Hi, we keep getting asked by small e-bike builders for a bottle-shaped battery. It sits on the down tube where the bottle cage was, locks there with a key, and comes off so the rider can carry it indoors. Their motors are 350 to 500 W on a 36 V system, and the controller can pull 20 A for as long as a hill lasts. I want at least 330 Wh, and no more than 3.5 kg including whatever stays on the bike. It has to charge on or off the bike from the usual 42 V, 2 A charger with a 5.5 x 2.1 mm barrel plug. The rider should be able to see how full it is and switch it off on the pack itself.

It mounts on the frame's two M5 bottle bosses, 64 mm apart, and nothing else. Docked, with the key out, keep it within 430 mm long and 110 mm wide, not counting the cord. Frames are cramped: to get it out there is 200 mm of height above the tube and 100 mm of free space beyond the pack's upper end. Pushing it home should take 60 N at most. Locked, it must survive someone hauling on its upper end with 200 N, and potholes at 10 g. It lives in rain and road spray, so IP44.

We're planning 30,000 a year at a middle price. We're a bicycle-parts maker with hand assembly. Our toolroom won't take on a mould with more than two side actions, and the repair bench must be able to open the pack with a screwdriver.

---

**What the hill, the thief and the frame ask for**

330 Wh at 36 V is 9.2 Ah. The hardest electrical duty is 20 A held for a whole climb. The hardest mechanical one is the pull on the locked pack, because a lever is at work, and I come back to it at the bolt. The frame gives me two bosses, a short length of tube and little room to manoeuvre, so the way out of the cradle matters as much as the pack's own size.

**Forty cells in a tube**

Ten groups of lithium-ion cells in series give 36 V. Four 2.6 Ah cells of the 18650 size per group give 10.4 Ah and 374 Wh, at 5 A a cell. Three 3.5 Ah cells would store as much with ten fewer cells, but each would carry 6.7 A and cost more. Forty cells weigh 1.8 kg, which the limit allows.

I stand them along the axis in three tiers of 14, 14 and 12: four in the middle, the rest on a ring. Four tiers of ten would add another 68.5 mm and bring the docked length to about 458 mm, over the 430. Two tiers of twenty need a tube of about 105 mm, and the cup's walls take that past 110. Three tiers fit a 92 mm tube. Each of the first two tiers holds three whole groups and two spare cells, and the spare pairs together make the tenth group.

Each tier is clamped between two moulded PC-ABS holders, screwed together through posts, so the welds carry no load. The links are nickel-plated steel strip, 0.3 x 12 mm. At 20 A that is 5.6 A/mm². Their 6 mm solder tabs, the tightest spot at 11 A/mm², fold into the lanes between the outer cells, where the leads run.

The housing is an extruded 6063 aluminium tube, 236 mm long with a 1.5 mm wall, closed by a moulded cap at each end. Two long moulded halves would need a seal all round the pack's length and would keep the heat in. The tube has three screw ports in its bore, in gaps between the outer cells, so they cost no diameter. The caps' lips land on the ports' ends, which fixes the squeeze of the gaskets.

A 6 mm foam ring at each end of the core is squeezed to 4.4 mm and pushes with about 200 N. The core weighs about 2 kg, so 10 g is about 196 N. Foam loses push with heat and age, so it isn't shown that the core stays seated: the loss must be measured, and the ring made thicker to match.

**Swinging it in**

A pack that slides on a full-length track needs more than 200 mm beyond its upper end. I have 100. So the lower end, a tapered foot, sits 45 mm deep in a cup, and the upper end, a dome, swings down onto a lock block. The pack turns about the top of the cup's rim. The foot loses 4 mm of radius and its centre rises 3.2 mm, which lets the pack tilt 12.3° before the foot meets the bore. It then pulls out along its own axis. That takes about 173 mm above the tube and 85 mm beyond the upper end.

The contacts must accept an arc. Round pins would bind, so I use two flat brass blades, 1.5 x 8 mm, standing in the plane of the swing, and tall slots in the foot. Sprung phosphor-bronze clips pinch them, each leaf pressed aside by 0.3 mm. A keel in the cup and a flared groove under the foot turn the pack upright first, from up to 15° of roll.

Both ends of the cradle are screwed to an extruded aluminium rail, 32 x 10.5 mm. Its two 5.5 mm slots take the frame screws with about 12 mm of adjustment each way, and the 5.5 mm hollow hides their heads. Cup and block each have three studs that pass through the rail's top wall and stand on its floor. Two of the three are side by side, 17 mm apart, against sideways rocking.

**A bolt that cannot be pushed back**

200 N at the tip of the dome acts 310 mm from the rim. The bolt is 243 mm from it, so it sees 200 x 310 / 243 = 255 N. The two sponge pads under the tube add about 24 N. I design for 300 N.

The bolt is sintered stainless steel, 5 x 8 mm. With the load up to 6 mm outside its guide, it bends at 1.8 N·m / 53 mm³ = 34 MPa. The pocket in the dome is the weaker side: the bolt's flat underside bears there over about 2 x 5 mm, which is 30 MPa on PC-ABS. Should tolerances widen the 0.8 mm gap at the step by as much again, 1.2 x 5 mm is left at 50 MPa, about its yield.

A bought cylinder with a crank pin at 5.5 mm drives the bolt. A quarter turn moves it from 1.2 mm clear of the dome to 4.3 mm inside it, and leaves the pin at dead centre, so no push on the bolt turns the plug. A ramp under the tip draws the dome down the last 1.2 mm.

Two rubber buffers press the pack onto the cup's floor, and two sponge pads lift it against the bolt and two ribs in the cup. That removes most of the rattle, but it has to be paid for in docking force. So the upper pad is 7 mm long, half the lower one's length, and pushes with 20 N instead of 40.

**Tools, gauge and water**

At 30,000 a year the caps, cup and lock block are injection moulded in flame-retardant PC-ABS. The dome already uses both permitted side actions, for its step and for the hollow under its nose. The gauge's five holes stand square to a flat tilted 37°, a third direction, so they are drilled in a jig. One silicone key covers them. It seals with a bead, carries the switch button and pipes light from four lamps.

The charging jack sits on the side of the foot, and the cup is notched round it. The cup drains through its floor and cover. Cells, lock, jack, cable bush and screws are bought.

**Putting it together**

Each tier is clamped and welded, then the three are stacked with paper between them, wired to the board and sleeved. The core slides into the tube. End plates, gaskets and caps follow, three screws a cap. The last cap's screws bite before the foam ring bears, so nobody has to hold the core down. Cup and block are built separately and screwed to the rail from below. The cord, threaded through the cup's cover, is soldered to the blades. Their soldered ends are then buried in neutral-cure silicone, and the cover goes on while it is soft. The model doesn't show the silicone yet.

**Where it stands**

- Energy: met, 374 Wh against 330.
- Mass: met, about 2.9 kg with the cradle, against 3.5.
- Docked size: met, about 390 x 100 mm, over the port plug's pull tab, against 430 x 110.
- Room for removal: met, 173 and 85 mm against 200 and 100.
- Bosses: met, by two slots 64 mm apart.
- Charging, gauge and switch: to be tested. The jack is free on and off the bike, and the key and the bare boards are there, but the lamps, switch, circuits and firmware are still to be designed.
- Docking push: not shown. I estimate 35 to 52 N at the upper end against 60, but that is before the catch and the slot lips are added. An upper pad as long as the lower one would push with 20 N more and add 20 x 229 / 310 = 15 N, which makes up to 67 N. The short one brings back some rattle.
- 200 N pull: the bolt holds, at 34 MPa where sintered stainless takes over 100. Its pocket isn't sure to: it needs a longer flat under the bolt's tip, or a metal plate. The pocket's thin walls, the dome's own screws, the guide, cover screws and inserts are to be tested.
- Potholes: 2.5 kg at 10 g is 245 N, about half of it at the bolt, which is less than the pull. The cradle is to be tested, and so is the foam rings' hold on the core.
- 20 A on a long hill: to be tested. With common cells of about 45 mΩ the core would make 5² x 0.045 x 40 = 45 W, and a long run might end at the 60 °C cut-off. So I use cells of 25 mΩ, at a higher price: their 25 W warms them, at about 0.9 kJ/kg·K, by about 30 °C in the 31 minutes a charge lasts, even uncooled. From a 30 °C start that just reaches the cut-off, so the inner cells must be measured on a hot day; if they reach it, the core needs a heat path to the tube.
- IP44: missed against solids, as a 1 mm wire passes the contact slots and the drains; water is to be tested. The cap gaskets are sponge squeezed by a third, because solid sheet would lose its small squeeze to moulding tolerances. The contact slots are open and rely on the cup's shelter. They need slit rubber lips. How thick these must be, and where they fold while the blades sweep through, has to be worked out, and whether they stop the wire is to be tested. The drains must stay open, as mud would clog a mesh and leave the blades under water; the blades' soldered ends behind them are sealed in silicone, so that a wire finds nothing live there. That leaves the drains a miss. Whether the rating may leave the open cup out has to be asked of the buyer; if not, the wiring needs a closed room.
- Two side actions a mould: met, two each in the dome and the lock block, fewer elsewhere. Opening with a screwdriver: met, three screws a cap.
- Price: not costed, which has to be done before release.

One more need is missed: there is no keyless catch. Unlocked, only friction and weight keep the pack down, and it must not be ridden like that. A sprung catch must hold it once pushed home, against half the pothole load and the pads' lift, 245 / 2 + 24 = 147 N; its snap and the drag of the slot lips together may add no more than 60 - 52 = 8 N to the docking push. That leaves nothing spare on an estimate, so the push must be measured. The catch's shape, its place beside the bolt and the rider's way to release it have to be worked out.

The model that follows has none of these yet, and each holds up its release:
- sprung catch
- slot lips
- longer flat under the bolt's tip, or a metal plate in its pocket
- silicone over the blades' soldered ends

design.py (build123d, millimetres) builds the pieces and their assembly, and ends with product, the parts list, where each made piece names the folder of its shop programs. Part 1 of 2:

FILE: design.py
"""x runs along the pack from the shell's top end toward its foot; angles round the pack count from the top."""
from functools import cache
from itertools import combinations
from math import cos, dist, pi, radians, sin, tan

from build123d import *


AXIS_Z = 94.5
DRAFT = 0.6
SLOPE = tan(radians(DRAFT))
PILOT, CLEAR, WELL, BOSS = 2.4, 3.2, 6.2, 6  # for 2.9 thread-forming screws
BOARD_PILOT, BOARD_HOLE, BOARD_BOSS = 1.7, 2.5, 5  # for the boards' 2.2 screws

# Shell
SHELL_L, SHELL_R = 236, 46
CROWN_DROP, CROWN_AT, CREASE_AT = 1, 35, 39
PORT_R, PORT_D, PORT_AT = 41, 5.2, (0, 144, -144)  # screw ports
SHELL_WALL, GASKET_T, GASKET_GAP = 1.5, 1.5, 1  # the gaskets are closed-cell silicone sponge

# Caps
CAP_WALL, FLOOR_T, LIP_TAPER = 3.2, 2.5, 0.2
LIP_R = SHELL_R - SHELL_WALL - 0.3
WASHER_D, WASHER_T = 6, 0.5  # they seal the caps' screws
RIB_R, RIB_T, RIB_AT = 35, 1.4, (54, 126, 162, -54, -126, -162)  # they back the end plates
DOME_L, DOME_DROOP = 73.5, 10
STEP_X, STEP_Z, STEP_LEAN, SEAM_FALL = -15.5, -1, 16, 18
SKIRT_L, SKIRT_R = 69, 42.6  # hollow under the dome's nose
CAP_WELL, TOP_SEAT, STEP_SEAT = 7.2, -11, -3.3  # the wells of the caps' screws
FOOT_L, FOOT_R, FOOT_RISE, FOOT_SEAT = 45, 42, 3.2, 3.8  # the bottom cap tapers, so that the pack can tilt
KEEL_X, KEEL_W, KEEL_TOP = 5, 3, -41  # a keel in the cup turns the pack upright before the contacts meet
GROOVE_W, GROOVE_MOUTH, GROOVE_THROAT, GROOVE_Z = 5, 28, 28, (-40.9, -32.6)  # its flared groove under the foot
JACK_X, JACK_Y, JACK_Z = 11, -43, 2
JACK_NECK, JACK_FLATS, JACK_FLANGE, JACK_MOUTH, JACK_L = 12, 11, 13.8, 6.3, 14  # socket for a 5.5 x 2.1 barrel plug
PLUG_D, PLUG_T, PLUG_FOLD, PLUG_HINGE, STOPPER_BORE = 15.5, 1, 9.5, 3.2, 3.4
PULL_TAB, PULL_W, PULL_LEAN = 5, 4, 45

# Gauge, on a flat of the dome's crown. Its key also switches the pack on and off.
GAUGE_X, GAUGE_Z, GAUGE_TILT, GAUGE_FLAT = -50.8, 28.5, 37, 1
GAUGE = Plane((GAUGE_X, 0, GAUGE_Z), x_dir=(0, -1, 0), z_dir=(-sin(radians(GAUGE_TILT)), 0, cos(radians(GAUGE_TILT))))
BUTTON_D, BUTTON_AT, BUTTON_PROUD, LAMP_D, LAMPS = 8, (0, -2.5), 0.8, 2.2, [(x, 6) for x in (-6, -2, 2, 6)]
GAUGE_HOLES = [(BUTTON_D + 0.8, BUTTON_AT), *[(LAMP_D + 0.2, at) for at in LAMPS]]
GAUGE_BOARD, GAUGE_SEAT, GAUGE_RIM, GAUGE_SQUEEZE, GAUGE_WEB = 19, 4.4, 2.5, 0.5, 0.6
GAUGE_PADS = [(-6.2, -1.5), (-6.2, -4.4), (-3, -6.5), (0, -6.5), (3, -6.5), (6.2, -4.4), (6.2, -1.5)]
CLAMP_X, CLAMP_Z, CLAMP_T, GAUGE_SCREWS = -36.5, 20, 2, [(15, 17), (-15, 17)]
WEDGE_L, WEDGE_H = 17, 24.6

# Discharge connector
POLE_Y, SOCKET_Z, SOCKET_SCREW_Y, PANEL_DEPTH = 9, -15, 20, 2.6
BLADE_Z, BLADE_T, BLADE_W, BLADE_OUT, BLADE_SHOULDER, BLADE_END = -18, 1.5, 8, 15.5, 7, 17
CLIP_T, CLIP_R, CLIP_W, CLIP_H, CLIP_LEAN, CLIP_FLARE, CLIP_MOUTH, CLIP_PINCH = 0.5, 1, 7, 15, 10, 35, 3, 0.3
POCKET_L, HOUSING_WALL, LEAD_D, LEAD_GRIP, CLIP_EYE = 17.2, 1.6, 4, 3.5, (4, 2)  # for 12 AWG silicone leads
SLOT_H, SLOT_RISE, LEAD_IN = 18, 0.5, 1.3  # tall, as the blades sweep up when the pack tilts
SOCKET_FLANGE, SOCKET_FOAM, SOCKET_GAP, STOP_D = (52, 25), 1.5, 1, 5.5
PANEL_X = FOOT_L - PANEL_DEPTH - FLOOR_T
SOCKET_X = PANEL_X - SOCKET_GAP

# Cell core
CELL_D, CELL_L, POCKET_D = 18.4, 65, 18.6  # flat-top 18650
RING_D, RING_BORE, RING_T, PAPER_T, SLEEVE_T = 17.6, 11, 0.2, 0.5, 0.15
CELL_CAN = CELL_L - RING_T  # ring and terminal end level, so the holders' lips bear on both ends of a cell
INNER_R, OUTER_R = 14, 32.8
INNER_AT, ARC_AT, PAIR_AT = (45, 135, -135, -45), (18, 54, 90, 126), (162, 198)
LEFT_AT = tuple(360 - angle for angle in ARC_AT[::-1])
HOLDER_H, HOLDER_WALL, HOLDER_LIP, POST_AT = 8, 1.2, 1.5, 19.2
POST_L = CELL_L / 2 - 0.1  # the posts stop short, so that their screws clamp the cells
CORE_PLAY = 0.3  # between the sleeved holders and the shell's bore and ports
CORE_R = SHELL_R - SHELL_WALL - CORE_PLAY - SLEEVE_T
LINK_T, LINK_W, LINK_R, HUB_R, HUB_W, SPOKE_W, NEST_PLAY = 0.3, 12, 30.6, 8, 10, 20, 0.3
TAB_W, TAB_L, TAB_R, LAP_L = 6, 7.5, 39.1, 9.5  # solder tabs, folded into the lanes between the outer cells
LANE_R, WIRE_R, WIRE_AT = TAB_R - LINK_T, 41.6, (36, 72, 108, 180, -36, -72, -108)
PAD_T, PAD_SQUEEZE, PAD_BORE = 6, 1.6, 62  # EVA, 0.08 MPa as squeezed: 200 N on the holders' rims
END_T, STANDOFF = 3, 3.5
TIER_PITCH = CELL_L + 2 * HOLDER_LIP + PAPER_T
CORE_L = 3 * TIER_PITCH + PAPER_T
CORE_X = (SHELL_L - CORE_L) / 2
TIER_X = [CORE_X + PAPER_T + HOLDER_LIP + k * TIER_PITCH for k in range(3)]
LIP_L = CORE_X - PAD_T + PAD_SQUEEZE - END_T
BOARD_D, BOARD_T, BOARD_X, BOARD_SCREWS = 68, 1.6, SHELL_L - LIP_L + STANDOFF, [(-21, 21), (21, 21), (-8, -29)]
PADS = {"B-": (-27, -11), "P-": (-0.5, -21.5), "P+": (19, -21), "B+": (26, 4), "C-": (3, -29), "C+": (11, -28), "sense": (-10, 26), "heat": (17, 15), "gauge": (-25, 8.8)}

# Rail
RAIL_TOP, RAIL_W, RAIL_H = -48.5, 32, 10.5
RAIL_FROM, RAIL_TO, RAIL_WALL, RAIL_BASE = -22, 286, 2, 3
RAIL_BOTTOM = RAIL_TOP - RAIL_H
WINDOW_X, WINDOW_L, WINDOW_W = 105, 111, 11
FRAME_PITCH, FRAME_SLOT_L, FRAME_SLOT_W = 64, 30, 5.5  # bottle-cage bosses, M5
STUD_D, STUD_H, STUD_HOLE, STUD_Y = 9, 10.5, 9.5, 8.5
BLOCK_STUDS, CUP_STUDS = [(20.5, 0), (-11, STUD_Y), (-11, -STUD_Y)], [(218, 0), (273, STUD_Y), (273, -STUD_Y)]  # the pairs keep the pack from rocking sideways
SADDLE_X, SADDLE_PAD, UPPER_PAD, SADDLE_T = (7.8, 203), (14, 20), (7, 20), 4  # EPDM sponge; the upper one lifts the pack with 20 N, the other with 40 N, against the bolt and the cup's ribs
RAIL_SCREW_HOLE, RAIL_SCREW_HEAD = 4.5, 9  # ISO 10642 M4
SHOE_W, SHOE_TOP = 38, -43.3  # the feet of cup and block, which straddle the rail

# Base cup, from the shell's foot end
CUP_R, BORE_R, TONGUE_X, HEEL_X = 49.2, 46.5, -58, 60
CUP_END = [(51.3, 60), (84.5, -39), (54, -54)]
CUP_END_R, HOOD_Z, HOOD_R, HOOD_FROM, HOOD_TO = 17, 22, 31.7, -7, 21
NOTCH_R, NOTCH_HALF = 12.5, 15
COVER_T, COVER_SEAT, COVER_SCREWS = 2.2, 55, [(0, 28), (27, -24), (-27, -24)]
BUSH_X, BUSH_Y, BUSH_Z, BUSH_WELL = 66, 17, -2, 20.5  # for a cord of 2 x 2.5 mm2, 25 A
SEAT_AT = (50, -50)  # ribs in the bore, which bear on the pack's shoulders
DRAIN_W, DRAIN_H, DRAIN_Z = 10, 3, -43.8  # rain leaves the cup through its floor and its cover
TILT, PULL_OUT, FULCRUM = 12.3, 80, (SHELL_L + 1, 0, SHELL_R - CROWN_DROP)  # the swing ends where the foot meets the bore

# Cable bush, as sold
STRAIN_RELIEF_BUSH_HOLE = 15.9  # panel hole, diameter
STRAIN_RELIEF_BUSH_FLATS = 14.3  # panel hole, across its two flats
STRAIN_RELIEF_BUSH_PANEL = 3.2  # thickest panel; the thinnest is 0.8
STRAIN_RELIEF_BUSH_HEAD = 18.9  # head, largest width
STRAIN_RELIEF_BUSH_HEAD_T = 8  # head stands out from the panel
STRAIN_RELIEF_BUSH_LENGTH = 20  # length in all
STRAIN_RELIEF_BUSH_CORD_W = 9.2  # cord width
STRAIN_RELIEF_BUSH_CORD_H = 9.2  # cord height; equal to the width if round

# Lock block: x, half width, depth, fullness
HULL = [(-72.5, 5, 24, 3), (-70.5, 10.5, 27.5, 3), (-67, 16.5, 31.5, 3), (-62, 23, 37, 3), (-55, 30.3, 42.3, 3), (-46, 36.5, 45.2, 2.75),
        (-36, 41.5, 46.9, 2.4), (-25, 45.2, 47.7, 2.15), (-13, 47.8, 48.1, 2.03), (0, 48.7, 48.5, 2), (15, 49.1, 49, 2), (31, 49.7, 49.5, 2)]
BLOCK_WALL, SEAM_GAP, TOE_X, BLOCK_END = 2.3, 0.4, -37, 30
STEP_GAP = 0.8  # it takes up the tolerances of the pack's and the cradle's lengths
BUFFER_D, BUFFER_L, BUFFER_STEM, BUFFER_SQUEEZE, BUFFER_Y, BUFFER_Z = 9, 8, 4, 1.2, 32, -13.5  # two press the pack on the cup's floor with 40 N
BUFFER_NOSE = BUFFER_D / 2
WING = [(-11.8, -17.5), (0, -26.5), (15, -41), (19, -46.5)]
LOCK_X, LOCK_Y, LOCK_Z, LOCK_RECESS = -45.5, -24.5, -27, 18
LOCK_D, LOCK_FLATS, LOCK_HEAD, LOCK_L, LOCK_PLUG = 14, 12, 16.5, 18, 10
LOCK_GROOVE, LOCK_CLIP_T, LOCK_CLIP_BOW = 12.2, 0.6, 0.15
CRANK, CRANK_PIN = 5.5, 3  # a quarter turn throws the bolt into the dome and leaves the pin at dead centre
BOLT_T, BOLT_H, BOLT_TAIL, BOLT_REACH, GUIDE_X = 5, 8, 5, 4.3, -50.8
BOLT_PLAY, BOLT_LEAD, BOLT_RAMP, COLLAR_X = 0.4, 0.5, 1.2, -15.5  # the ramp draws the dome down
PLATE_GAP, PLATE_SCREWS = 1.5, [(28, -26.5), (-28, -26.5)]
KEY_IN, KEY_NECK, KEY_HEAD_L, KEY_HEAD_W, KEY_HEAD_T, KEY_EYE = 21, 10, 33, 22, 5.5, 6  # the head is flat
KEY_RING_D, KEY_RING_WIRE, KEY_RING_T, KEY_RING_YAW, KEY_RING_TILT = 24, 1.6, 2.2, 32, 22

STANDING, HANGING = (Align.CENTER, Align.CENTER, Align.MIN), (Align.CENTER, Align.CENTER, Align.MAX)


def across(x):
    return Plane.YZ.offset(x)


def polar(r, angle):
    return r * sin(radians(angle)), r * cos(radians(angle))


def step_x(z):
    """The dome's leaning step, at a height."""
    return STEP_X + (STEP_Z - z) * tan(radians(STEP_LEAN))


def seam_z(x):
    """The seam under the dome's nose."""
    return STEP_Z - (STEP_X - x) * tan(radians(SEAM_FALL))


def post(d, start, end, y=0, z=0):
    """A boss or a cored hole along x: d across at start, and wider by the draft toward end."""
    return Solid.make_cone(d / 2, d / 2 + abs(end - start) * SLOPE, abs(end - start), Plane((start, y, z), z_dir=(end - start, 0, 0)))


def drafted(sketch, start, end):
    """A section that stands at start and widens by the draft toward end."""
    with BuildPart() as prism:
        for face in (across(start) * sketch).faces():
            extrude(face, abs(end - start), dir=(end - start, 0, 0), taper=-DRAFT)
    return prism.part


def side_view(*corners, half_width=80):
    """An outline in x and z, drawn right across."""
    return Solid.extrude(Face(Wire.make_polygon([(x, -half_width, z) for x, z in corners])), (0, 2 * half_width, 0))


def oval(width, height, y=0, z=0):
    with BuildSketch() as slot:
        with Locations((y, z)):
            SlotOverall(width, height)
    return slot.sketch


def oblong(width, height, y=0, z=0):
    with BuildSketch() as box:
        with Locations((y, z)):
            Rectangle(width, height)
    return box.sketch


def radial(d, angles=PORT_AT, r=PORT_R):
    """Round-ended slots that run outward from a circle."""
    with BuildSketch() as slots:
        for angle in angles:
            SlotCenterPoint(polar(r + 4, angle), polar(r, angle), d)
    return slots.sketch


def spokes(width, angles, start, end=SHELL_R + 1.5):
    """Square-ended strips that run outward."""
    with BuildSketch() as strips:
        with Locations([Rot(Z=-angle) * Pos(0, start) for angle in angles]):
            Rectangle(width, end - start, align=(Align.CENTER, Align.MIN))
    return strips.sketch


def outline(r, rise=0):
    """The pack's section: a circle with a sunk crown between two creases."""
    crown = r * (1 - CROWN_DROP / SHELL_R)
    with BuildSketch() as section:
        with BuildLine():
            ThreePointArc(polar(r, CREASE_AT), (0, -r), polar(r, -CREASE_AT))
            Line(polar(r, -CREASE_AT), polar(crown, -CROWN_AT))
            ThreePointArc(polar(crown, -CROWN_AT), (0, crown), polar(crown, CROWN_AT))
            Line(polar(crown, CROWN_AT), polar(r, CREASE_AT))
        make_face()
    return section.face().moved(Pos(0, rise))


def lofted(rows):
    """A body through the pack's section at rows of x, radius and rise."""
    return Solid.make_loft([(across(x) * outline(r, rise)).outer_wire() for x, r, rise in rows])


# ---------------------------------------------------------------- housing

def shell_section():
    with BuildSketch() as bore:
        add(outline(SHELL_R - SHELL_WALL))
        add(radial(PORT_D), mode=Mode.SUBTRACT)
        for angle in PORT_AT:
            with Locations(Pos(polar(PORT_R, angle)) * Rot(Z=-angle)):
                Circle(PILOT / 2)
                Trapezoid(3, 3, 69, align=(Align.CENTER, Align.MAX))
    with BuildSketch() as section:
        add(outline(SHELL_R))
        add(bore.sketch, mode=Mode.SUBTRACT)
    return section.face()


def make_shell():
    with BuildPart() as shell:
        with BuildSketch(across(0)):
            add(shell_section())
        extrude(amount=SHELL_L)
    return shell.part


def make_cap_gasket():
    with BuildPart() as gasket:
        with BuildSketch():
            add(outline(SHELL_R))
            add(outline(LIP_R + 0.05), mode=Mode.SUBTRACT)
        extrude(amount=GASKET_T / 2, both=True)
    return gasket.part


def lip(way):
    """The spigot of a cap, which enters the shell along way. It lands on the ends of the screw ports, which sets the gasket's squeeze."""
    with BuildPart() as spigot:
        add(lofted([(-way * GASKET_GAP, LIP_R, 0), (way * LIP_L, LIP_R - LIP_TAPER, 0)]))
        chamfer(spigot.faces().sort_by(Axis.X)[::way][-1].edges(), 0.5)
        add(drafted(radial(PORT_D + 0.6), 0, way * (LIP_L + 1)), mode=Mode.SUBTRACT)
    return spigot.part


def lip_bore(way):
    return lofted([(-way * GASKET_GAP, SHELL_R - CAP_WALL, 0), (way * (LIP_L + 1), SHELL_R - CAP_WALL + LIP_TAPER, 0)])


def ribs(way, depth):
    """What stands in a cap's room: ribs that back the end plate, and the walls round the screws."""
    with BuildSketch() as section:
        add([spokes(RIB_T, RIB_AT, RIB_R), radial(CAP_WELL + 2.8)])
    return drafted(section.sketch, way * (LIP_L + 1), -way * depth)


@cache
def dome(inset=0):
    """Half an ellipsoid whose centre line droops toward the nose."""
    rows = []
    for angle in (0, 9, 18, 27, 36, 45, 53, 61, 69, 77, 84):
        part = sin(radians(angle))
        r = SHELL_R * cos(radians(angle)) * (1 - 0.045 * part) - inset * cos(radians(angle))
        rows.append((-GASKET_GAP - (DOME_L - GASKET_GAP - inset) * part, r, -DOME_DROOP * (0.2 * part + 0.8 * part**4)))
    return lofted(rows)


def under_dome():
    """All that lies under the seam and before the step."""
    return side_view((-90, seam_z(-90)), (STEP_X, STEP_Z), (step_x(-52), -52), (step_x(-52), -80), (-90, -80))


def dome_floor(thick):
    """The dome's floor and step wall, with all beneath them."""
    top = STEP_Z + thick
    return side_view((-90, top + 75 * SLOPE), (step_x(top) + thick, top), (step_x(-47) + thick, -47), (-90, -47))


def skirt_hollow():
    with BuildPart() as hollow:
        for z, more in ((STEP_Z, 0), (STEP_Z - 25, 0.4)):
            with BuildSketch(Plane.XY.offset(z)):
                Ellipse(SKIRT_L + more, SKIRT_R + more)
        loft()
        add(side_view((-90, STEP_Z), (STEP_X, STEP_Z), (step_x(-30), -30), (-90, -30)), mode=Mode.INTERSECT)
    return hollow.part


def bolt_pocket(wall=0):
    """The pocket in the step, with a floor that leans like it; the bolt bears on its lower wall."""
    deep = BOLT_REACH + STEP_GAP + 0.4 + wall
    with BuildPart() as pocket:
        add(drafted(oblong(BOLT_T + 2 + 2 * wall, BOLT_H + 1 + 2 * wall, 0, LOCK_Z + 0.5), 3, -86 if not wall else -12))
        add(side_view((-90, -10), (step_x(-10) + deep, -10), (step_x(-40) + deep, -40), (-90, -40)), mode=Mode.INTERSECT)
    return pocket.part


def dome_wells():
    """The screw wells: one in the crown, two in the step."""
    return [drafted(radial(CAP_WELL, [angle]), STEP_SEAT if angle else TOP_SEAT, -86 if angle else -40) for angle in PORT_AT]


def gauge_outline(grow=0):
    with BuildSketch() as square:
        RectangleRounded(GAUGE_BOARD + 2 * grow, GAUGE_BOARD + 2 * grow, 3 + grow)
    return square.face()


@cache
def top_cap_moulding():
    with BuildPart() as room:
        add([dome(CAP_WALL), lip_bore(1)])
        add(dome_floor(FLOOR_T), mode=Mode.SUBTRACT)
        add([ribs(1, 45), bolt_pocket(2)], mode=Mode.SUBTRACT)
        with Locations(GAUGE.offset(-GAUGE_SEAT)):
            Box(40, 40, 10, align=STANDING, mode=Mode.SUBTRACT)
        extrude(GAUGE.offset(-GAUGE_SEAT) * gauge_outline(2), 8, dir=(1, 0, 0))  # seat of the gauge
        for y, z in GAUGE_SCREWS:
            add([post(BOARD_BOSS, CLAMP_X, -62, y, z), drafted(oblong(RIB_T, 20, y, z + 10), CLAMP_X, -62)], mode=Mode.SUBTRACT)
    with BuildPart() as cap:
        add([dome(), lip(1)])
        add([room.part, under_dome(), skirt_hollow(), bolt_pocket(), *dome_wells()], mode=Mode.SUBTRACT)
        with Locations(GAUGE.offset(-GAUGE_FLAT)):
            Box(40, 40, 10, align=STANDING, mode=Mode.SUBTRACT)
        add([post(CLEAR, TOP_SEAT - 0.1, 0, *polar(PORT_R, angle)) for angle in PORT_AT], mode=Mode.SUBTRACT)
        add([post(BOARD_PILOT, CLAMP_X - 10, CLAMP_X, *at) for at in GAUGE_SCREWS], mode=Mode.SUBTRACT)
    return cap.part


def make_top_cap():
    with BuildPart() as cap:
        add(top_cap_moulding())
        for d, at in GAUGE_HOLES:
            with Locations(GAUGE * Pos(at)):
                Hole(d / 2, GAUGE_SEAT + 1)
    return cap.part


def make_gauge_key():
    """A sealing pad that holds the board. Its key floats on a web 0.3 over the 1.6 high switch; each lamp has its own well and light pipe."""
    wall, half = GAUGE_SEAT - GAUGE_FLAT, GAUGE_BOARD / 2
    with BuildPart() as key:
        with BuildSketch():
            add(gauge_outline(1.2))
        extrude(amount=-GAUGE_RIM - BOARD_T + 0.2)
        with BuildSketch():  # sealing bead
            add(gauge_outline())
            add(gauge_outline(-1.2), mode=Mode.SUBTRACT)
        extrude(amount=GAUGE_SQUEEZE)
        with Locations(LAMPS):
            Cylinder(LAMP_D / 2, wall, align=STANDING)
        with Locations(BUTTON_AT):
            Cylinder(BUTTON_D / 2, wall + BUTTON_PROUD, align=STANDING)
        fillet(key.edges().group_by(Axis.Z)[-1], BUTTON_PROUD)
        with BuildSketch(Plane.XY.offset(-GAUGE_RIM)):
            add(gauge_outline(0.05))
        extrude(amount=-BOARD_T, mode=Mode.SUBTRACT)
        with BuildSketch(Plane.XY.offset(-GAUGE_WEB)):
            with Locations(BUTTON_AT):
                RectangleRounded(GAUGE_BOARD - 3, 2 * (half - 1.5 + BUTTON_AT[1]), 1.5)
            with Locations(LAMPS):
                RectangleRounded(2.6, 3.6, 0.6)
        extrude(amount=-GAUGE_RIM, mode=Mode.SUBTRACT)
    return key.part


def make_gauge_board():
    with BuildPart() as board:
        with BuildSketch():
            add(gauge_outline())
        extrude(amount=BOARD_T)
    return board.part

def make_gauge_clamp():
    """Two wedges slide on the dome's floor, back the board's edges and squeeze the key's bead."""
    tip = CLAMP_X - WEDGE_L
    floor = STEP_Z + FLOOR_T + (STEP_X - tip) * SLOPE
    with BuildPart() as clamp:
        for side in (1, -1):
            add(drafted(oblong(1.6, WEDGE_H, side * (GAUGE_BOARD / 2 - 1), floor + WEDGE_H / 2), tip, CLAMP_X + CLAMP_T))
        split(bisect_by=GAUGE.offset(-GAUGE_SEAT - GAUGE_RIM - BOARD_T), keep=Keep.BOTTOM)
        with BuildSketch(across(CLAMP_X)):
            with Locations((0, CLAMP_Z)):
                RectangleRounded(38, 15, 4)
            with Locations(GAUGE_SCREWS):
                Circle(BOARD_HOLE / 2, mode=Mode.SUBTRACT)
        extrude(amount=CLAMP_T)
    return clamp.part


def foot(inset=0):
    return lofted([(GASKET_GAP, SHELL_R - inset, 0), (FOOT_L - inset, FOOT_R - inset, FOOT_RISE)])


def jack_seat():
    """The flat for the jack, with room below for the plug's strap, and its double-D hole."""
    with BuildPart() as seat:
        with BuildSketch(Plane.XZ.offset(-JACK_Y)):
            with Locations((JACK_X, JACK_Z - 1.8)):
                SlotOverall(PLUG_D + 4.6, PLUG_D + 1, rotation=90)
        extrude(amount=30, taper=-1)
        with BuildSketch(Plane.XZ.offset(-JACK_Y)):
            with Locations((JACK_X, JACK_Z)):
                Circle(JACK_NECK / 2 + 0.1)
                Rectangle(20, JACK_FLATS + 0.2, mode=Mode.INTERSECT)
        extrude(amount=-FLOOR_T - 0.1)
    return seat.part


def socket_panel(wall=0):
    return drafted(oval(2 * SOCKET_SCREW_Y + 14 + 2 * wall, 22 + 2 * wall, 0, SOCKET_Z), FOOT_L - PANEL_DEPTH - wall, FOOT_L + 1)

def pole_slots(width, z=0):
    return [oblong(width, SLOT_H, side * POLE_Y, z + SLOT_RISE) for side in (1, -1)]


def lead_ins():
    """Funnels that guide the blades into their slots."""
    with BuildPart() as funnels:
        with BuildSketch(across(FOOT_L - PANEL_DEPTH - LEAD_IN)):
            add(pole_slots(BLADE_T + 1.1, SOCKET_Z))
        extrude(amount=LEAD_IN, taper=-45)
    return funnels.part


def foot_wells():
    return drafted(radial(CAP_WELL), FOOT_SEAT, FOOT_L + 1)


def keel_groove(wall=0):
    """Its mouth catches the keel when the pack is offered up to 15 degrees off upright."""
    start, (low, high) = KEEL_X - wall, GROOVE_Z
    flank = [(start, GROOVE_W / 2 + wall), (GROOVE_THROAT - wall / 3, GROOVE_W / 2 + 0.3 + wall), (FOOT_L, GROOVE_MOUTH / 2 + 1.2 * wall)]
    with BuildPart() as groove:
        with BuildSketch(Plane.XY.offset(-50)):
            Polygon(*[(x, -y) for x, y in flank], *flank[::-1], align=None)
        extrude(amount=30)
        add(side_view((start, -50), (FOOT_L, -50), (FOOT_L, high + wall), (start, low + wall * 0.8)), mode=Mode.INTERSECT)
    return groove.part


@cache
def make_bottom_cap():
    with BuildPart() as room:
        add([foot(CAP_WALL), lip_bore(-1)])
        add([ribs(-1, FOOT_L), socket_panel(FLOOR_T), keel_groove(FLOOR_T)], mode=Mode.SUBTRACT)
        with Locations(Pos(JACK_X, JACK_Y + FLOOR_T - 0.05, JACK_Z) * Rot(Z=DRAFT) * Pos(GASKET_GAP - JACK_X, 0, 0)):  # flat for the jack's nut
            Box(FOOT_L, 10, 40, align=(Align.MIN, Align.MAX, Align.CENTER), mode=Mode.SUBTRACT)
    with BuildPart() as cap:
        add(foot())
        chamfer(cap.faces().sort_by(Axis.X)[-1].edges(), 0.6)
        add(lip(-1))
        add([room.part, jack_seat(), socket_panel(), lead_ins(), foot_wells(), keel_groove()], mode=Mode.SUBTRACT)
        with BuildSketch(across(0)):
            with Locations([polar(PORT_R, angle) for angle in PORT_AT]):
                Circle(CLEAR / 2)
        extrude(amount=FOOT_SEAT + 0.1, mode=Mode.SUBTRACT)
        with BuildSketch(across(PANEL_X)):
            add(pole_slots(BLADE_T + 1.1, SOCKET_Z))
            with Locations((SOCKET_SCREW_Y, SOCKET_Z), (-SOCKET_SCREW_Y, SOCKET_Z)):
                Circle(CLEAR / 2)
        extrude(amount=FLOOR_T, mode=Mode.SUBTRACT)
    return cap.part


def make_port_plug():
    """Moulded open. Its ring lies under the jack's flange; the lid folds up over the mouth."""
    r, bore, lid = JACK_MOUTH / 2, STOPPER_BORE / 2, PLUG_T + 0.2
    with BuildPart() as plug:
        with BuildSketch():
            Circle(PLUG_D / 2)
            Rectangle(5, PLUG_FOLD + PLUG_T, align=(Align.CENTER, Align.MAX))
            Circle(JACK_NECK / 2 + 0.05, mode=Mode.SUBTRACT)
        extrude(amount=PLUG_T)
        with BuildSketch(Plane.XZ.offset(PLUG_FOLD)):
            Rectangle(5, PLUG_HINGE + 3, align=(Align.CENTER, Align.MIN))
            with Locations((0, PLUG_HINGE + PLUG_FOLD)):
                Circle(PLUG_D / 2)
        extrude(amount=lid)
        with BuildSketch(Plane.YZ):  # pull tab
            with Locations(Pos(-PLUG_FOLD - lid / 2, PLUG_HINGE + PLUG_FOLD + PLUG_D / 2 - 1) * Rot(Z=PULL_LEAN)):
                SlotCenterPoint((0, PULL_TAB / 2), (0, 0), lid)
        extrude(amount=PULL_W / 2, both=True)
        with Locations(Location((0, -PLUG_FOLD, PLUG_HINGE + PLUG_FOLD), (-90, 0, 0))):  # only the stopper's bead is squeezed, by 12%
            add(turned((bore, 0), (r - 0.1, 0), (r - 0.1, 2), (r + 0.2, 2.6), (r + 0.2, 3), (r - 0.5, 4.5), (bore, 4.5)))
    return plug.part


# ---------------------------------------------------------------- discharge connector

def clip_line():
    """Corners of the clip's mid-line, from its base to one flared tip."""
    base, lean, flare = (CLIP_W - CLIP_T) / 2, radians(CLIP_LEAN), radians(CLIP_FLARE)
    bulge = (CLIP_R + CLIP_T / 2) * (cos((flare - lean) / 2) / cos((flare + lean) / 2) - 1)
    throat = (BLADE_T + CLIP_T) / 2 - CLIP_PINCH - bulge
    reach = CLIP_T / 2 + (base - throat) / tan(lean)
    return [(CLIP_T / 2, base), (reach, throat), (reach + CLIP_MOUTH * cos(flare), throat + CLIP_MOUTH * sin(flare))]


def make_socket_clip():
    with BuildPart() as clip:
        with BuildSketch():
            with BuildLine():
                FilletPolyline(*[(x, -y) for x, y in clip_line()[::-1]], *clip_line(), radius=CLIP_R + CLIP_T / 2)
            trace(line_width=CLIP_T)
        extrude(amount=CLIP_H / 2, both=True)
        with BuildSketch(across(0)):
            SlotOverall(*CLIP_EYE, rotation=90)
        extrude(amount=CLIP_T, mode=Mode.SUBTRACT)
    return clip.part


def make_socket_housing():
    """Two stops round blind screw holes land on the cap, and set the gasket's squeeze."""
    back = -POCKET_L - HOUSING_WALL
    with BuildPart() as housing:
        for side in (1, -1):
            add(drafted(oblong(CLIP_W + 0.4 + 2 * HOUSING_WALL, CLIP_H + 0.6 + 2 * HOUSING_WALL, side * POLE_Y), back, 0))
            add([post(BOSS, -9, 0, side * SOCKET_SCREW_Y), post(STOP_D, SOCKET_GAP, 0, side * SOCKET_SCREW_Y)])
        with BuildSketch(across(0)):
            SlotOverall(*SOCKET_FLANGE)
        extrude(amount=-2)
        for side in (1, -1):
            add(drafted(oblong(CLIP_W + 0.4, CLIP_H + 0.6, side * POLE_Y), -POCKET_L, 0), mode=Mode.SUBTRACT)
            add([post(PILOT - 0.1, -7, SOCKET_GAP, side * SOCKET_SCREW_Y), post(LEAD_GRIP, back, -POCKET_L, side * POLE_Y)], mode=Mode.SUBTRACT)
    return housing.part


def make_socket_gasket():
    with BuildPart() as gasket:
        with BuildSketch():
            SlotOverall(*SOCKET_FLANGE)
            add(pole_slots(CLIP_W), mode=Mode.SUBTRACT)
            with GridLocations(2 * SOCKET_SCREW_Y, 0, 2, 1):
                Circle(STOP_D / 2 + 0.1, mode=Mode.SUBTRACT)
        extrude(amount=SOCKET_FOAM)
    return gasket.part


def make_contact_blade():
    with BuildPart() as blade:
        with BuildSketch() as flat:
            with Locations((-BLADE_OUT, 0)):
                Rectangle(BLADE_OUT + BLADE_END, BLADE_W, align=(Align.MIN, Align.CENTER))
            fillet(flat.vertices().group_by(Axis.X)[0], 2.5)
            with Locations(((BLADE_SHOULDER + BLADE_END) / 2, 0)):
                RectangleRounded(BLADE_END - BLADE_SHOULDER, BLADE_W + 5, 0.8)
                Circle(1.5, mode=Mode.SUBTRACT)
        extrude(amount=BLADE_T / 2, both=True)
    return blade.part


# ---------------------------------------------------------------- cell core

INNER = [polar(INNER_R, angle) for angle in INNER_AT]
RIGHT = [polar(OUTER_R, angle) for angle in ARC_AT]
LEFT = [polar(OUTER_R, angle) for angle in LEFT_AT]
PAIR = [polar(OUTER_R, angle) for angle in PAIR_AT]

# Seen from the cells: the cells that a link's band covers, the lanes of its tabs, their radius and length, and whether it has a hub for the inner four
LINK_SHAPES = {"Bridge link": (ARC_AT, [36], TAB_R, TAB_L, True),
               "End link": (LEFT_AT, [-108], TAB_R, TAB_L, False),
               "Jumper link": (LEFT_AT, [-72], TAB_R, TAB_L, False),
               "Long link": (PAIR_AT + LEFT_AT, [180, -36], TAB_R, TAB_L, False),
               "Pair link": (PAIR_AT, [180], TAB_R + LINK_T, LAP_L, False)}  # its tab laps over a long link's


def link_outline(kind, grow=0):
    """A band over outer cells; a bridge has a spoke to a ring over the inner four."""
    angles, *_, hub = LINK_SHAPES[kind]
    with BuildSketch() as flat:
        SlotArc(Edge.make_circle(LINK_R, start_angle=90 - angles[-1], end_angle=90 - angles[0]), LINK_W + 2 * grow)
        if hub:
            Circle(HUB_R + HUB_W + grow)
            Rectangle(LINK_R, SPOKE_W + 2 * grow, align=(Align.MIN, Align.CENTER))
            Circle(HUB_R - grow, mode=Mode.SUBTRACT)
    return flat.sketch


def link_face(kind):
    """Slits steer the weld current."""
    angles, *_, hub = LINK_SHAPES[kind]
    with BuildSketch() as flat:
        add(link_outline(kind))
        for r, angle in [(OUTER_R, angle) for angle in angles] + [(INNER_R, angle) for angle in INNER_AT if hub]:
            with Locations(polar(r, angle)):
                SlotOverall(6, 1, rotation=-angle, mode=Mode.SUBTRACT)
    return flat.sketch


def link(kind):
    _, tabs, r, length, _ = LINK_SHAPES[kind]
    with BuildPart() as strip:
        with BuildSketch():
            add(link_face(kind))
        extrude(amount=-LINK_T)
        for angle in tabs:
            with BuildSketch(Plane.YZ.rotated((0, 0, -angle))):
                with BuildLine():
                    FilletPolyline((LINK_R, -LINK_T / 2), (r + LINK_T / 2, -LINK_T / 2), (r + LINK_T / 2, length), radius=1.5 * LINK_T)
                trace(line_width=LINK_T)
            extrude(amount=TAB_W / 2, both=True)
    return strip.part


def make_bridge_link():
    return link("Bridge link")


def make_end_link():
    return link("End link")


def make_jumper_link():
    return link("Jumper link")


def make_long_link():
    return link("Long link")


def make_pair_link():
    return link("Pair link")


def core_section(grow=0):
    """It follows the shell's bore, and is keyed on the three screw ports."""
    with BuildSketch() as section:
        add(outline(CORE_R + grow))
        add(radial(PORT_D + 2 * (CORE_PLAY + SLEEVE_T - grow)), mode=Mode.SUBTRACT)
    return section.sketch


def holder_bores():
    """The screw passes through one post and bites in the other post of the facing holder."""
    with BuildPart() as bores:
        for x, floor, d in ((POST_AT, 3, CLEAR), (-POST_AT, 11, PILOT)):
            with Locations((x, 0, -HOLDER_LIP)):
                Cone(3.25, 2.95, HOLDER_LIP + POST_L - floor, align=STANDING)
                Cone(d / 2 + 0.35, d / 2 - 0.05, HOLDER_LIP + POST_L, align=STANDING)
    return bores.part


def link_nests():
    """They wall each link off from the ports and from the next group, and are deep enough for it to lie on the cells alone."""
    with BuildPart() as nests:
        with BuildSketch(Plane.XY.offset(NEST_PLAY)):
            add([link_outline("Bridge link", NEST_PLAY), link_outline("Long link", NEST_PLAY), spokes(TAB_W + 2 * NEST_PLAY, WIRE_AT, LINK_R)])
        extrude(amount=-HOLDER_LIP - NEST_PLAY)
    return nests.part


@cache
def make_cell_holder():
    cells = INNER + RIGHT + LEFT + PAIR
    rims = [(POCKET_D / 2 + HOLDER_WALL, cells), (LANE_R, [(0, 0)])]
    with BuildPart() as holder:
        for r, places in rims:
            with Locations(places):
                Cone(r, r - 0.1, HOLDER_H, align=STANDING)
        for z, r in ((0, CORE_R), (HOLDER_H, CORE_R - 0.1)):  # the rims keep clear of the sunk crown
            with BuildSketch(Plane.XY.offset(z)):
                add(outline(r))
        loft(mode=Mode.INTERSECT)
        with BuildSketch():
            add(radial(PORT_D + 2 * (CORE_PLAY + SLEEVE_T)))
        extrude(amount=HOLDER_H, taper=-DRAFT, mode=Mode.SUBTRACT)
        with Locations(cells):
            Cone(POCKET_D / 2, POCKET_D / 2 + HOLDER_H * SLOPE, HOLDER_H, align=STANDING, mode=Mode.SUBTRACT)
        with Locations([((a[0] + b[0]) / 2, (a[1] + b[1]) / 2) for a, b in combinations(cells, 2) if dist(a, b) < POCKET_D + 1]):  # no webs too thin to fill
            Cone(2.5, 2.6, HOLDER_H, align=STANDING, mode=Mode.SUBTRACT)
        with BuildSketch():  # the lip stops the cells and fills the shell
            add(core_section())
        extrude(amount=-HOLDER_LIP)
        with Locations((POST_AT, 0), (-POST_AT, 0)):
            Cone(4.2, 3.9, POST_L, align=STANDING)
        add([link_nests(), holder_bores()], mode=Mode.SUBTRACT)
        for d, places in ((6, [(0, 0)]), (8, [(0, 20.6), (0, -20.6)]), (4, GridLocations(45.2, 15.2, 2, 2).locations), (2.2, GridLocations(29.8, 41, 2, 2).locations),
                          (2, [polar(LANE_R - 2.3, angle) for angle in WIRE_AT])):  # coring
            with Locations(*places):
                Cone(d / 2, d / 2 + 0.1, HOLDER_H, align=STANDING, mode=Mode.SUBTRACT)
    return holder.part


def make_cell_ring():
    with BuildPart() as ring:
        with BuildSketch():
            Circle(RING_D / 2)
            Circle(RING_BORE / 2, mode=Mode.SUBTRACT)
        extrude(amount=RING_T)
    return ring.part


def disc(r, thick, bore=0):
    """Notched for the screw ports and the wires."""
    with BuildPart() as sheet:
        with BuildSketch() as flat:
            add(outline(r))
            add([radial(PORT_D + 2 * (CORE_PLAY + SLEEVE_T + 0.1)), spokes(TAB_W + 1.4, WIRE_AT, LANE_R)], mode=Mode.SUBTRACT)
            fillet(flat.vertices().filter_by(lambda v: Vector(v).length < TAB_R), 0.6)
            if bore:
                Circle(bore / 2, mode=Mode.SUBTRACT)
        extrude(amount=thick)
    return sheet.part


def make_tier_insulator():
    return disc(CORE_R - 0.1, PAPER_T)


def make_pad():
    return disc(CORE_R + SLEEVE_T, PAD_T, PAD_BORE)


def make_end_plate():
    """It carries a cap's push to the pad; the one at the foot carries the board."""
    top = END_T + STANDOFF
    with BuildPart() as plate:
        add(disc(LIP_R - LIP_TAPER, END_T))
        with Locations([(x, y, top) for x, y in BOARD_SCREWS]):
            Cone(BOARD_BOSS / 2 + 0.1, BOARD_BOSS / 2, top, align=HANGING)
            Cone(BOARD_PILOT / 2, BOARD_PILOT / 2 + 0.06, top - 1, align=HANGING, mode=Mode.SUBTRACT)
    return plate.part


def make_management_board():
    with BuildPart() as board:
        with BuildSketch():
            Circle(BOARD_D / 2)
            with Locations(BOARD_SCREWS):
                Circle(BOARD_HOLE / 2, mode=Mode.SUBTRACT)
            for d, leads in ((3, ("B+", "B-", "P+", "P-")), (1.6, ("C+", "C-"))):
                with Locations([PADS[name] for name in leads]):
                    Circle(d / 2, mode=Mode.SUBTRACT)
        extrude(amount=BOARD_T)
    return board.part


# ---------------------------------------------------------------- cradle

def rail_section():
    with BuildSketch() as section:
        with Locations((0, RAIL_TOP)):
            RectangleRounded(RAIL_W, RAIL_H, 0.6, align=(Align.CENTER, Align.MAX))
        with Locations((0, RAIL_TOP - RAIL_WALL)):
            RectangleRounded(RAIL_W - 2 * RAIL_WALL, RAIL_H - RAIL_WALL - RAIL_BASE, 0.8, align=(Align.CENTER, Align.MAX), mode=Mode.SUBTRACT)
        with Locations((0, RAIL_TOP - 2.9)):
            with GridLocations(RAIL_W, 2.3, 2, 2):
                Circle(0.5, mode=Mode.SUBTRACT)
    return section.face()


def make_rail():
    with BuildPart() as rail:
        with BuildSketch(across(RAIL_FROM)):
            add(rail_section())
        extrude(amount=RAIL_TO - RAIL_FROM)
        with BuildSketch(Plane.XY.offset(RAIL_TOP)):
            with Locations((WINDOW_X, 0)):
                SlotOverall(WINDOW_L, WINDOW_W)
            with Locations(BLOCK_STUDS + CUP_STUDS):
                Circle(STUD_HOLE / 2)
        extrude(amount=-RAIL_WALL, mode=Mode.SUBTRACT)
        with BuildSketch(Plane.XY.offset(RAIL_BOTTOM)):
            with Locations((WINDOW_X - FRAME_PITCH / 2, 0), (WINDOW_X + FRAME_PITCH / 2, 0)):
                SlotOverall(FRAME_SLOT_L, FRAME_SLOT_W)
        extrude(amount=RAIL_BASE, mode=Mode.SUBTRACT)
        with Locations([Location((*at, RAIL_BOTTOM), (180, 0, 0)) for at in BLOCK_STUDS + CUP_STUDS]):
            CounterSinkHole(RAIL_SCREW_HOLE / 2, RAIL_SCREW_HEAD / 2, RAIL_BASE, 90)
    return rail.part


def shoe(corners, rounds, hollows, saddle):
    """A foot that straddles the rail: its side view, with drafted flanks, cored up to the saddle between its cross walls."""
    with BuildPart() as coring:
        with BuildSketch(Plane.XY.offset(-40)):
            for start, end in hollows:
                with Locations((start, 0)):
                    Rectangle(end - start, RAIL_W + 0.4, align=(Align.MIN, Align.CENTER))
        extrude(amount=-20, taper=-1)
        add(saddle, mode=Mode.SUBTRACT)
    with BuildPart() as body:
        with BuildSketch(Plane.XZ) as side:
            Polygon(*corners, align=None)
            for at, r in rounds:
                fillet(side.vertices().sort_by_distance((*at, 0))[0], r)
        extrude(amount=SHOE_W, both=True)
        with BuildSketch(across(-100)):
            with Locations((0, -35)):
                Trapezoid(SHOE_W + 0.6, 30, 88, rotation=180, align=(Align.CENTER, Align.MIN))
        extrude(amount=200, mode=Mode.INTERSECT)
        add(coring.part, mode=Mode.SUBTRACT)
    return body.part


def rail_room(start, end):
    with BuildPart() as room:
        with Locations((start, 0, RAIL_TOP)):
            Box(end - start, RAIL_W + 0.3, RAIL_H + 1, align=(Align.MIN, Align.CENTER, Align.MAX))
    return room.part


def studs(places, room):
    """They reach from the room's wall through the rail's top wall, and take the inserts."""
    with BuildPart() as posts:
        with Locations([(*at, RAIL_BOTTOM + RAIL_BASE) for at in places]):
            Cone(STUD_D / 2, STUD_D / 2 + 0.15, STUD_H, align=STANDING)
            Cylinder(2.5, 7.3, align=STANDING, mode=Mode.SUBTRACT)
        fillet(posts.edges().filter_by(GeomType.CIRCLE).group_by(Axis.Z)[1], 0.5)
        add(room, mode=Mode.SUBTRACT)
    return posts.solids()


def saddle_pad(x=0, grow=0, size=SADDLE_PAD):
    """Grown, it is the window that holds the pad in place."""
    with BuildPart() as pad:
        with BuildSketch():
            with Locations((x, 0)):
                RectangleRounded(size[0] + 2 * grow, size[1] + 2 * grow, 2)
        extrude(amount=SADDLE_T)
    return pad.part


def make_saddle_pad():
    return saddle_pad()


def make_upper_pad():
    return saddle_pad(size=UPPER_PAD)


def saddle_window(x, size=SADDLE_PAD):
    return saddle_pad(x, 0.2, size).moved(Pos(0, 0, RAIL_TOP))


def cup_end(inset=0):
    """All that lies before the cup's slanted end."""
    with BuildPart() as before:
        with BuildSketch(Plane.XZ) as side:
            Polygon((-20, 60), *CUP_END, (-20, -54), align=None)
            fillet(side.vertices().sort_by(Axis.X)[-1], CUP_END_R)
            if inset:
                offset(amount=-inset)
        extrude(amount=80, both=True)
    return before.part

def hood(inset=0):
    """The bulge over the rim, which the tilted pack slides under."""
    r = HOOD_R - inset
    with BuildPart() as bulge:
        with BuildSketch(Plane.XY.offset(HOOD_Z)) as half:
            Polygon((HOOD_FROM - 2, 0), (HOOD_FROM - 2, r + 0.1), (HOOD_TO - 6 - inset / 3, r - 0.6), (HOOD_TO + 4 - inset / 3, r - 9), (HOOD_TO + 4 - inset / 3, 0), align=None)
            fillet(half.vertices().sort_by(Axis.Y)[-2], 8)
        revolve(axis=Axis((0, 0, HOOD_Z), (1, 0, 0)))
    return bulge.part


def cup_mouth():
    """All that lies before the cup's rim, and the notch that leaves the jack free."""
    with BuildPart() as mouth:
        with BuildSketch(Plane.XZ) as side:
            Polygon((HOOD_FROM, 80), (HOOD_FROM, 52.5), (0, 44), (0, -43), (-20, -47), (-20, -80), (-90, -80), (-90, 80), align=None)
            fillet(side.vertices().sort_by_distance((0, -43, 0))[0], 12)
        extrude(amount=80, both=True)
        with BuildSketch(Plane.XZ.offset(35)):
            with BuildLine():
                Polyline((JACK_X + 3.5, NOTCH_HALF - 5), (JACK_X, NOTCH_HALF - 0.3), (-1, NOTCH_HALF), (-1, -NOTCH_HALF - 4), (4, -NOTCH_HALF), (JACK_X + 2, 0.3 - NOTCH_HALF))
                ThreePointArc((JACK_X + 2, 0.3 - NOTCH_HALF), (JACK_X + NOTCH_R, -2), (JACK_X + 3.5, NOTCH_HALF - 5))
            make_face()
        extrude(amount=45)
    return mouth.part


def cup_cone(r):
    """r at the rim; it narrows by the draft toward the end."""
    return post(2 * (r - 90 * SLOPE), 90, -70)


def blade_slots():
    return [drafted(oblong(BLADE_T + 0.1, BLADE_W + 0.1, side * POLE_Y, BLADE_Z), FOOT_L, FOOT_L + BLADE_SHOULDER) for side in (1, -1)]


def cup_bore():
    """The room for the pack's foot, less the keel and the ribs."""
    with BuildPart() as keel:
        add(drafted(oblong(KEEL_W, 12, 0, KEEL_TOP - 6), KEEL_X, FOOT_L))
        add(side_view((KEEL_X, -BORE_R), (KEEL_X + 10, KEEL_TOP + 5), (KEEL_X, KEEL_TOP + 5)), mode=Mode.SUBTRACT)
    with BuildPart() as bore:
        add([post(2 * (BORE_R - FOOT_L * SLOPE), FOOT_L, -70), hood(CUP_R - BORE_R)])
        add([keel.part, drafted(spokes(3, SEAT_AT, SHELL_R), GASKET_GAP + 0.5, FOOT_L)], mode=Mode.SUBTRACT)
    return bore.part

@cache
def make_base_cup():
    back, web = FOOT_L + FLOOR_T, CUP_STUDS[0][0] - SHELL_L  # a web ties the front stud to the flanks
    with BuildPart() as cup:
        add(cup_cone(CUP_R))
        add(cup_end(), mode=Mode.INTERSECT)
        fillet(cup.edges().filter_by(lambda edge: edge.bounding_box().min.X > FOOT_L and edge.geom_type != GeomType.LINE), 1.8)
        add(hood())
        add(cup_mouth(), mode=Mode.SUBTRACT)
        add(shoe([(TONGUE_X, SHOE_TOP - 0.5), (0, SHOE_TOP + 0.2), (HEEL_X + 4, SHOE_TOP), (HEEL_X + 4, -47.5), (HEEL_X, -50.5), (HEEL_X - 0.3, RAIL_BOTTOM),
                  (TONGUE_X + 0.3, RAIL_BOTTOM)], [((HEEL_X, -50.5), 5)], [(TONGUE_X + 3, web - 1.2), (web + 1.2, HEEL_X - 2.6)], cup_cone(CUP_R)))
        add([cup_bore(), post(2 * BORE_R - 1.4, back, 90)], mode=Mode.SUBTRACT)
        add([rail_room(TONGUE_X - 1, HEEL_X - 3), saddle_window(SADDLE_X[1] - SHELL_L)], mode=Mode.SUBTRACT)
        add(studs([(x - SHELL_L, y) for x, y in CUP_STUDS], cup_bore()))
        for side in (1, -1):  # guides of the blades
            add(drafted(oblong(BLADE_T + 3.6, BLADE_W + 5, side * POLE_Y, BLADE_Z), FOOT_L + BLADE_SHOULDER, back))
        add([post(BOSS, COVER_SEAT, back, *at) for at in COVER_SCREWS])
        add(drafted(oval(DRAIN_W, DRAIN_H, 0, DRAIN_Z), FOOT_L, back), mode=Mode.SUBTRACT)
        add([*blade_slots(), *[post(PILOT - 0.1, back - 0.7, COVER_SEAT, *at) for at in COVER_SCREWS]], mode=Mode.SUBTRACT)
    return cup.part


def cover_wells():
    """Wells for the screws and the cable bush."""
    return [post(WELL, COVER_SEAT + 2, 90, *at) for at in COVER_SCREWS] + [post(BUSH_WELL, BUSH_X, 90, BUSH_Y, BUSH_Z)]


@cache
def make_cup_cover():
    with BuildPart() as room:
        add(cup_end(1 + COVER_T))
        add([post(WELL + 3.2, COVER_SEAT, 90, *at) for at in COVER_SCREWS], mode=Mode.SUBTRACT)
        add(post(BUSH_WELL + 3.5, BUSH_X - COVER_T, 90, BUSH_Y, BUSH_Z), mode=Mode.SUBTRACT)
        for rib in (oblong(48, 1.5, 0, BLADE_Z - 4), *[oblong(BLADE_T, BLADE_W + 5, side * POLE_Y, BLADE_Z) for side in (1, -1)]):  # they back the blades
            add(drafted(rib, FOOT_L + BLADE_END + 0.1, 90), mode=Mode.SUBTRACT)
    with BuildPart() as cover:
        add(post(2 * BORE_R - 2.4, FOOT_L + FLOOR_T, 90))
        add(cup_end(1), mode=Mode.INTERSECT)
        add([room.part, *cover_wells(), drafted(oval(DRAIN_W, 2 * DRAIN_H, 0, DRAIN_Z - 1.5), 90, FOOT_L)], mode=Mode.SUBTRACT)
        with BuildSketch(across(COVER_SEAT)):
            with Locations(COVER_SCREWS):
                Circle(CLEAR / 2)
        extrude(amount=2, mode=Mode.SUBTRACT)
        with BuildSketch(across(BUSH_X)):
            with Locations((BUSH_Y, BUSH_Z)):
                Circle(STRAIN_RELIEF_BUSH_HOLE / 2)
                Rectangle(20, STRAIN_RELIEF_BUSH_FLATS, mode=Mode.INTERSECT)
        extrude(amount=-COVER_T, mode=Mode.SUBTRACT)
    return cover.part


@cache
def hull(inset=0):
    """The lock block's boat-shaped body, up to the pack's axis."""
    sections = []
    for x, half, depth, full in HULL:
        x += inset * (x / HULL[0][0] if x < 0 else x / HULL[-1][0])
        turns = [k * pi / 12 for k in range(13)]
        reach = [(abs(cos(t)) ** full + abs(sin(t)) ** full) ** (-1 / full) for t in turns]
        points = [(x, (half - inset) * r * cos(t), -(depth - inset) * r * sin(t)) for t, r in zip(turns, reach)]
        sections.append(Wire([Edge.make_spline(points, [(0, 0, -1), (0, 0, 1)], parameters=turns), Edge.make_line(points[-1], points[0])]))
    return Solid.make_loft(sections)


def above_block(drop=0):
    return side_view((-90, seam_z(-90) - SEAM_GAP - drop), (0, seam_z(0) - SEAM_GAP - drop), (0, 20), (-90, 20))


def behind_block():
    """All that lies behind the block's step and its wings."""
    return side_view((step_x(30) - STEP_GAP, 30), (step_x(STEP_Z) - STEP_GAP, STEP_Z), *WING, (WING[-1][0], -80), (60, -80), (60, 30))


def lock_recess():
    with BuildPart() as recess:
        with BuildSketch(Plane.XZ.offset(-LOCK_Y)):
            add(oval(LOCK_RECESS + 6, LOCK_RECESS, LOCK_X - 3, LOCK_Z))
        extrude(amount=50, taper=-1)
        with BuildSketch(Plane.XZ.offset(-LOCK_Y)):
            with Locations((LOCK_X, LOCK_Z)):
                Circle(LOCK_D / 2 + 0.1)
                Rectangle(LOCK_FLATS + 0.2, 20, mode=Mode.INTERSECT)
        extrude(amount=-FLOOR_T - 0.1)
    return recess.part


def plate_x(z):
    """The back of the lock cover, which leans like the step."""
    return step_x(z) - PLATE_GAP - BLOCK_WALL


def plate_seat(z):
    """The lock cover's screws lie sunk below its face."""
    return plate_x(z) - 1


def buffer_seat():
    return step_x(BUFFER_Z) - (BUFFER_NOSE - BUFFER_SQUEEZE) / cos(radians(STEP_LEAN)) + BUFFER_NOSE - BUFFER_L


@cache
def make_lock_block():
    wall = LOCK_RECESS / 2 + 1.8
    with BuildPart() as room:
        add(hull(BLOCK_WALL))
        add(above_block(BLOCK_WALL), mode=Mode.SUBTRACT)
        with BuildSketch(Plane(Pos(LOCK_X, LOCK_Y + FLOOR_T - 0.05, LOCK_Z) * Rot(Z=-DRAFT) * Rot(X=90))):  # wall round the lock
            Circle(wall)
            Polygon((0, -wall), (0, wall), (-30, wall + 1), (-30, -wall - 1), align=None)
        extrude(amount=30, mode=Mode.SUBTRACT)
        add(drafted(oblong(BOLT_T + 3.8, BOLT_TAIL + 3.8, 0, LOCK_Z), GUIDE_X, -72), mode=Mode.SUBTRACT)  # guide of the bolt's tail
        add(drafted(oblong(BOLT_T + BOLT_PLAY, BOLT_TAIL + BOLT_PLAY, 0, LOCK_Z), GUIDE_X - 15, GUIDE_X))
        for y, z in PLATE_SCREWS:
            add(post(BOSS, plate_seat(z) - 2, -58, y, z), mode=Mode.SUBTRACT)
            add([drafted(rib, plate_seat(z) - 2, -58) for rib in (oblong(12, 1.6, y * 1.22, z), oblong(1.6, 12, y, z - 6))], mode=Mode.SUBTRACT)
            add(post(PILOT - 0.2, plate_seat(z) - 19, plate_seat(z) - 2, y, z))
    with BuildPart() as block:
        add(hull())
        add([above_block(), behind_block()], mode=Mode.SUBTRACT)
        add(shoe([(TOE_X - 4, SHOE_TOP + 2), (TOE_X - 4, -45), (TOE_X, -48), (TOE_X + 4.5, RAIL_BOTTOM), (BLOCK_END - 0.3, RAIL_BOTTOM), (BLOCK_END, SHOE_TOP + 0.3),
                  (-20, SHOE_TOP + 2)], [((TOE_X + 4.5, RAIL_BOTTOM), 6), ((TOE_X, -48), 5)],
                 [(TOE_X - 6, RAIL_FROM - 3), (RAIL_FROM - 0.5, BLOCK_END - 3)], post(96.8, 5, BLOCK_END)))
        add([room.part, lock_recess(), rail_room(RAIL_FROM - 0.3, BLOCK_END + 1), saddle_window(SADDLE_X[0], UPPER_PAD)], mode=Mode.SUBTRACT)
        add(studs(BLOCK_STUDS, room.part))
    return block.part


def bolt_guide():
    return drafted(oblong(BOLT_T + BOLT_PLAY, BOLT_H + BOLT_PLAY, 0, LOCK_Z), COLLAR_X, 0)


def before_lock_cover():
    return side_view((plate_x(30) + BLOCK_WALL, 30), (plate_x(-80) + BLOCK_WALL, -80), (40, -80), (40, 30))


def plate_wells():
    """The floor, diameter, hole and place of each well in the lock cover: for its screws and for the buffers."""
    return [(plate_seat(z), WELL, CLEAR, y, z) for y, z in PLATE_SCREWS] + [(buffer_seat(), BUFFER_D + 0.6, BUFFER_STEM, side * BUFFER_Y, BUFFER_Z) for side in (1, -1)]
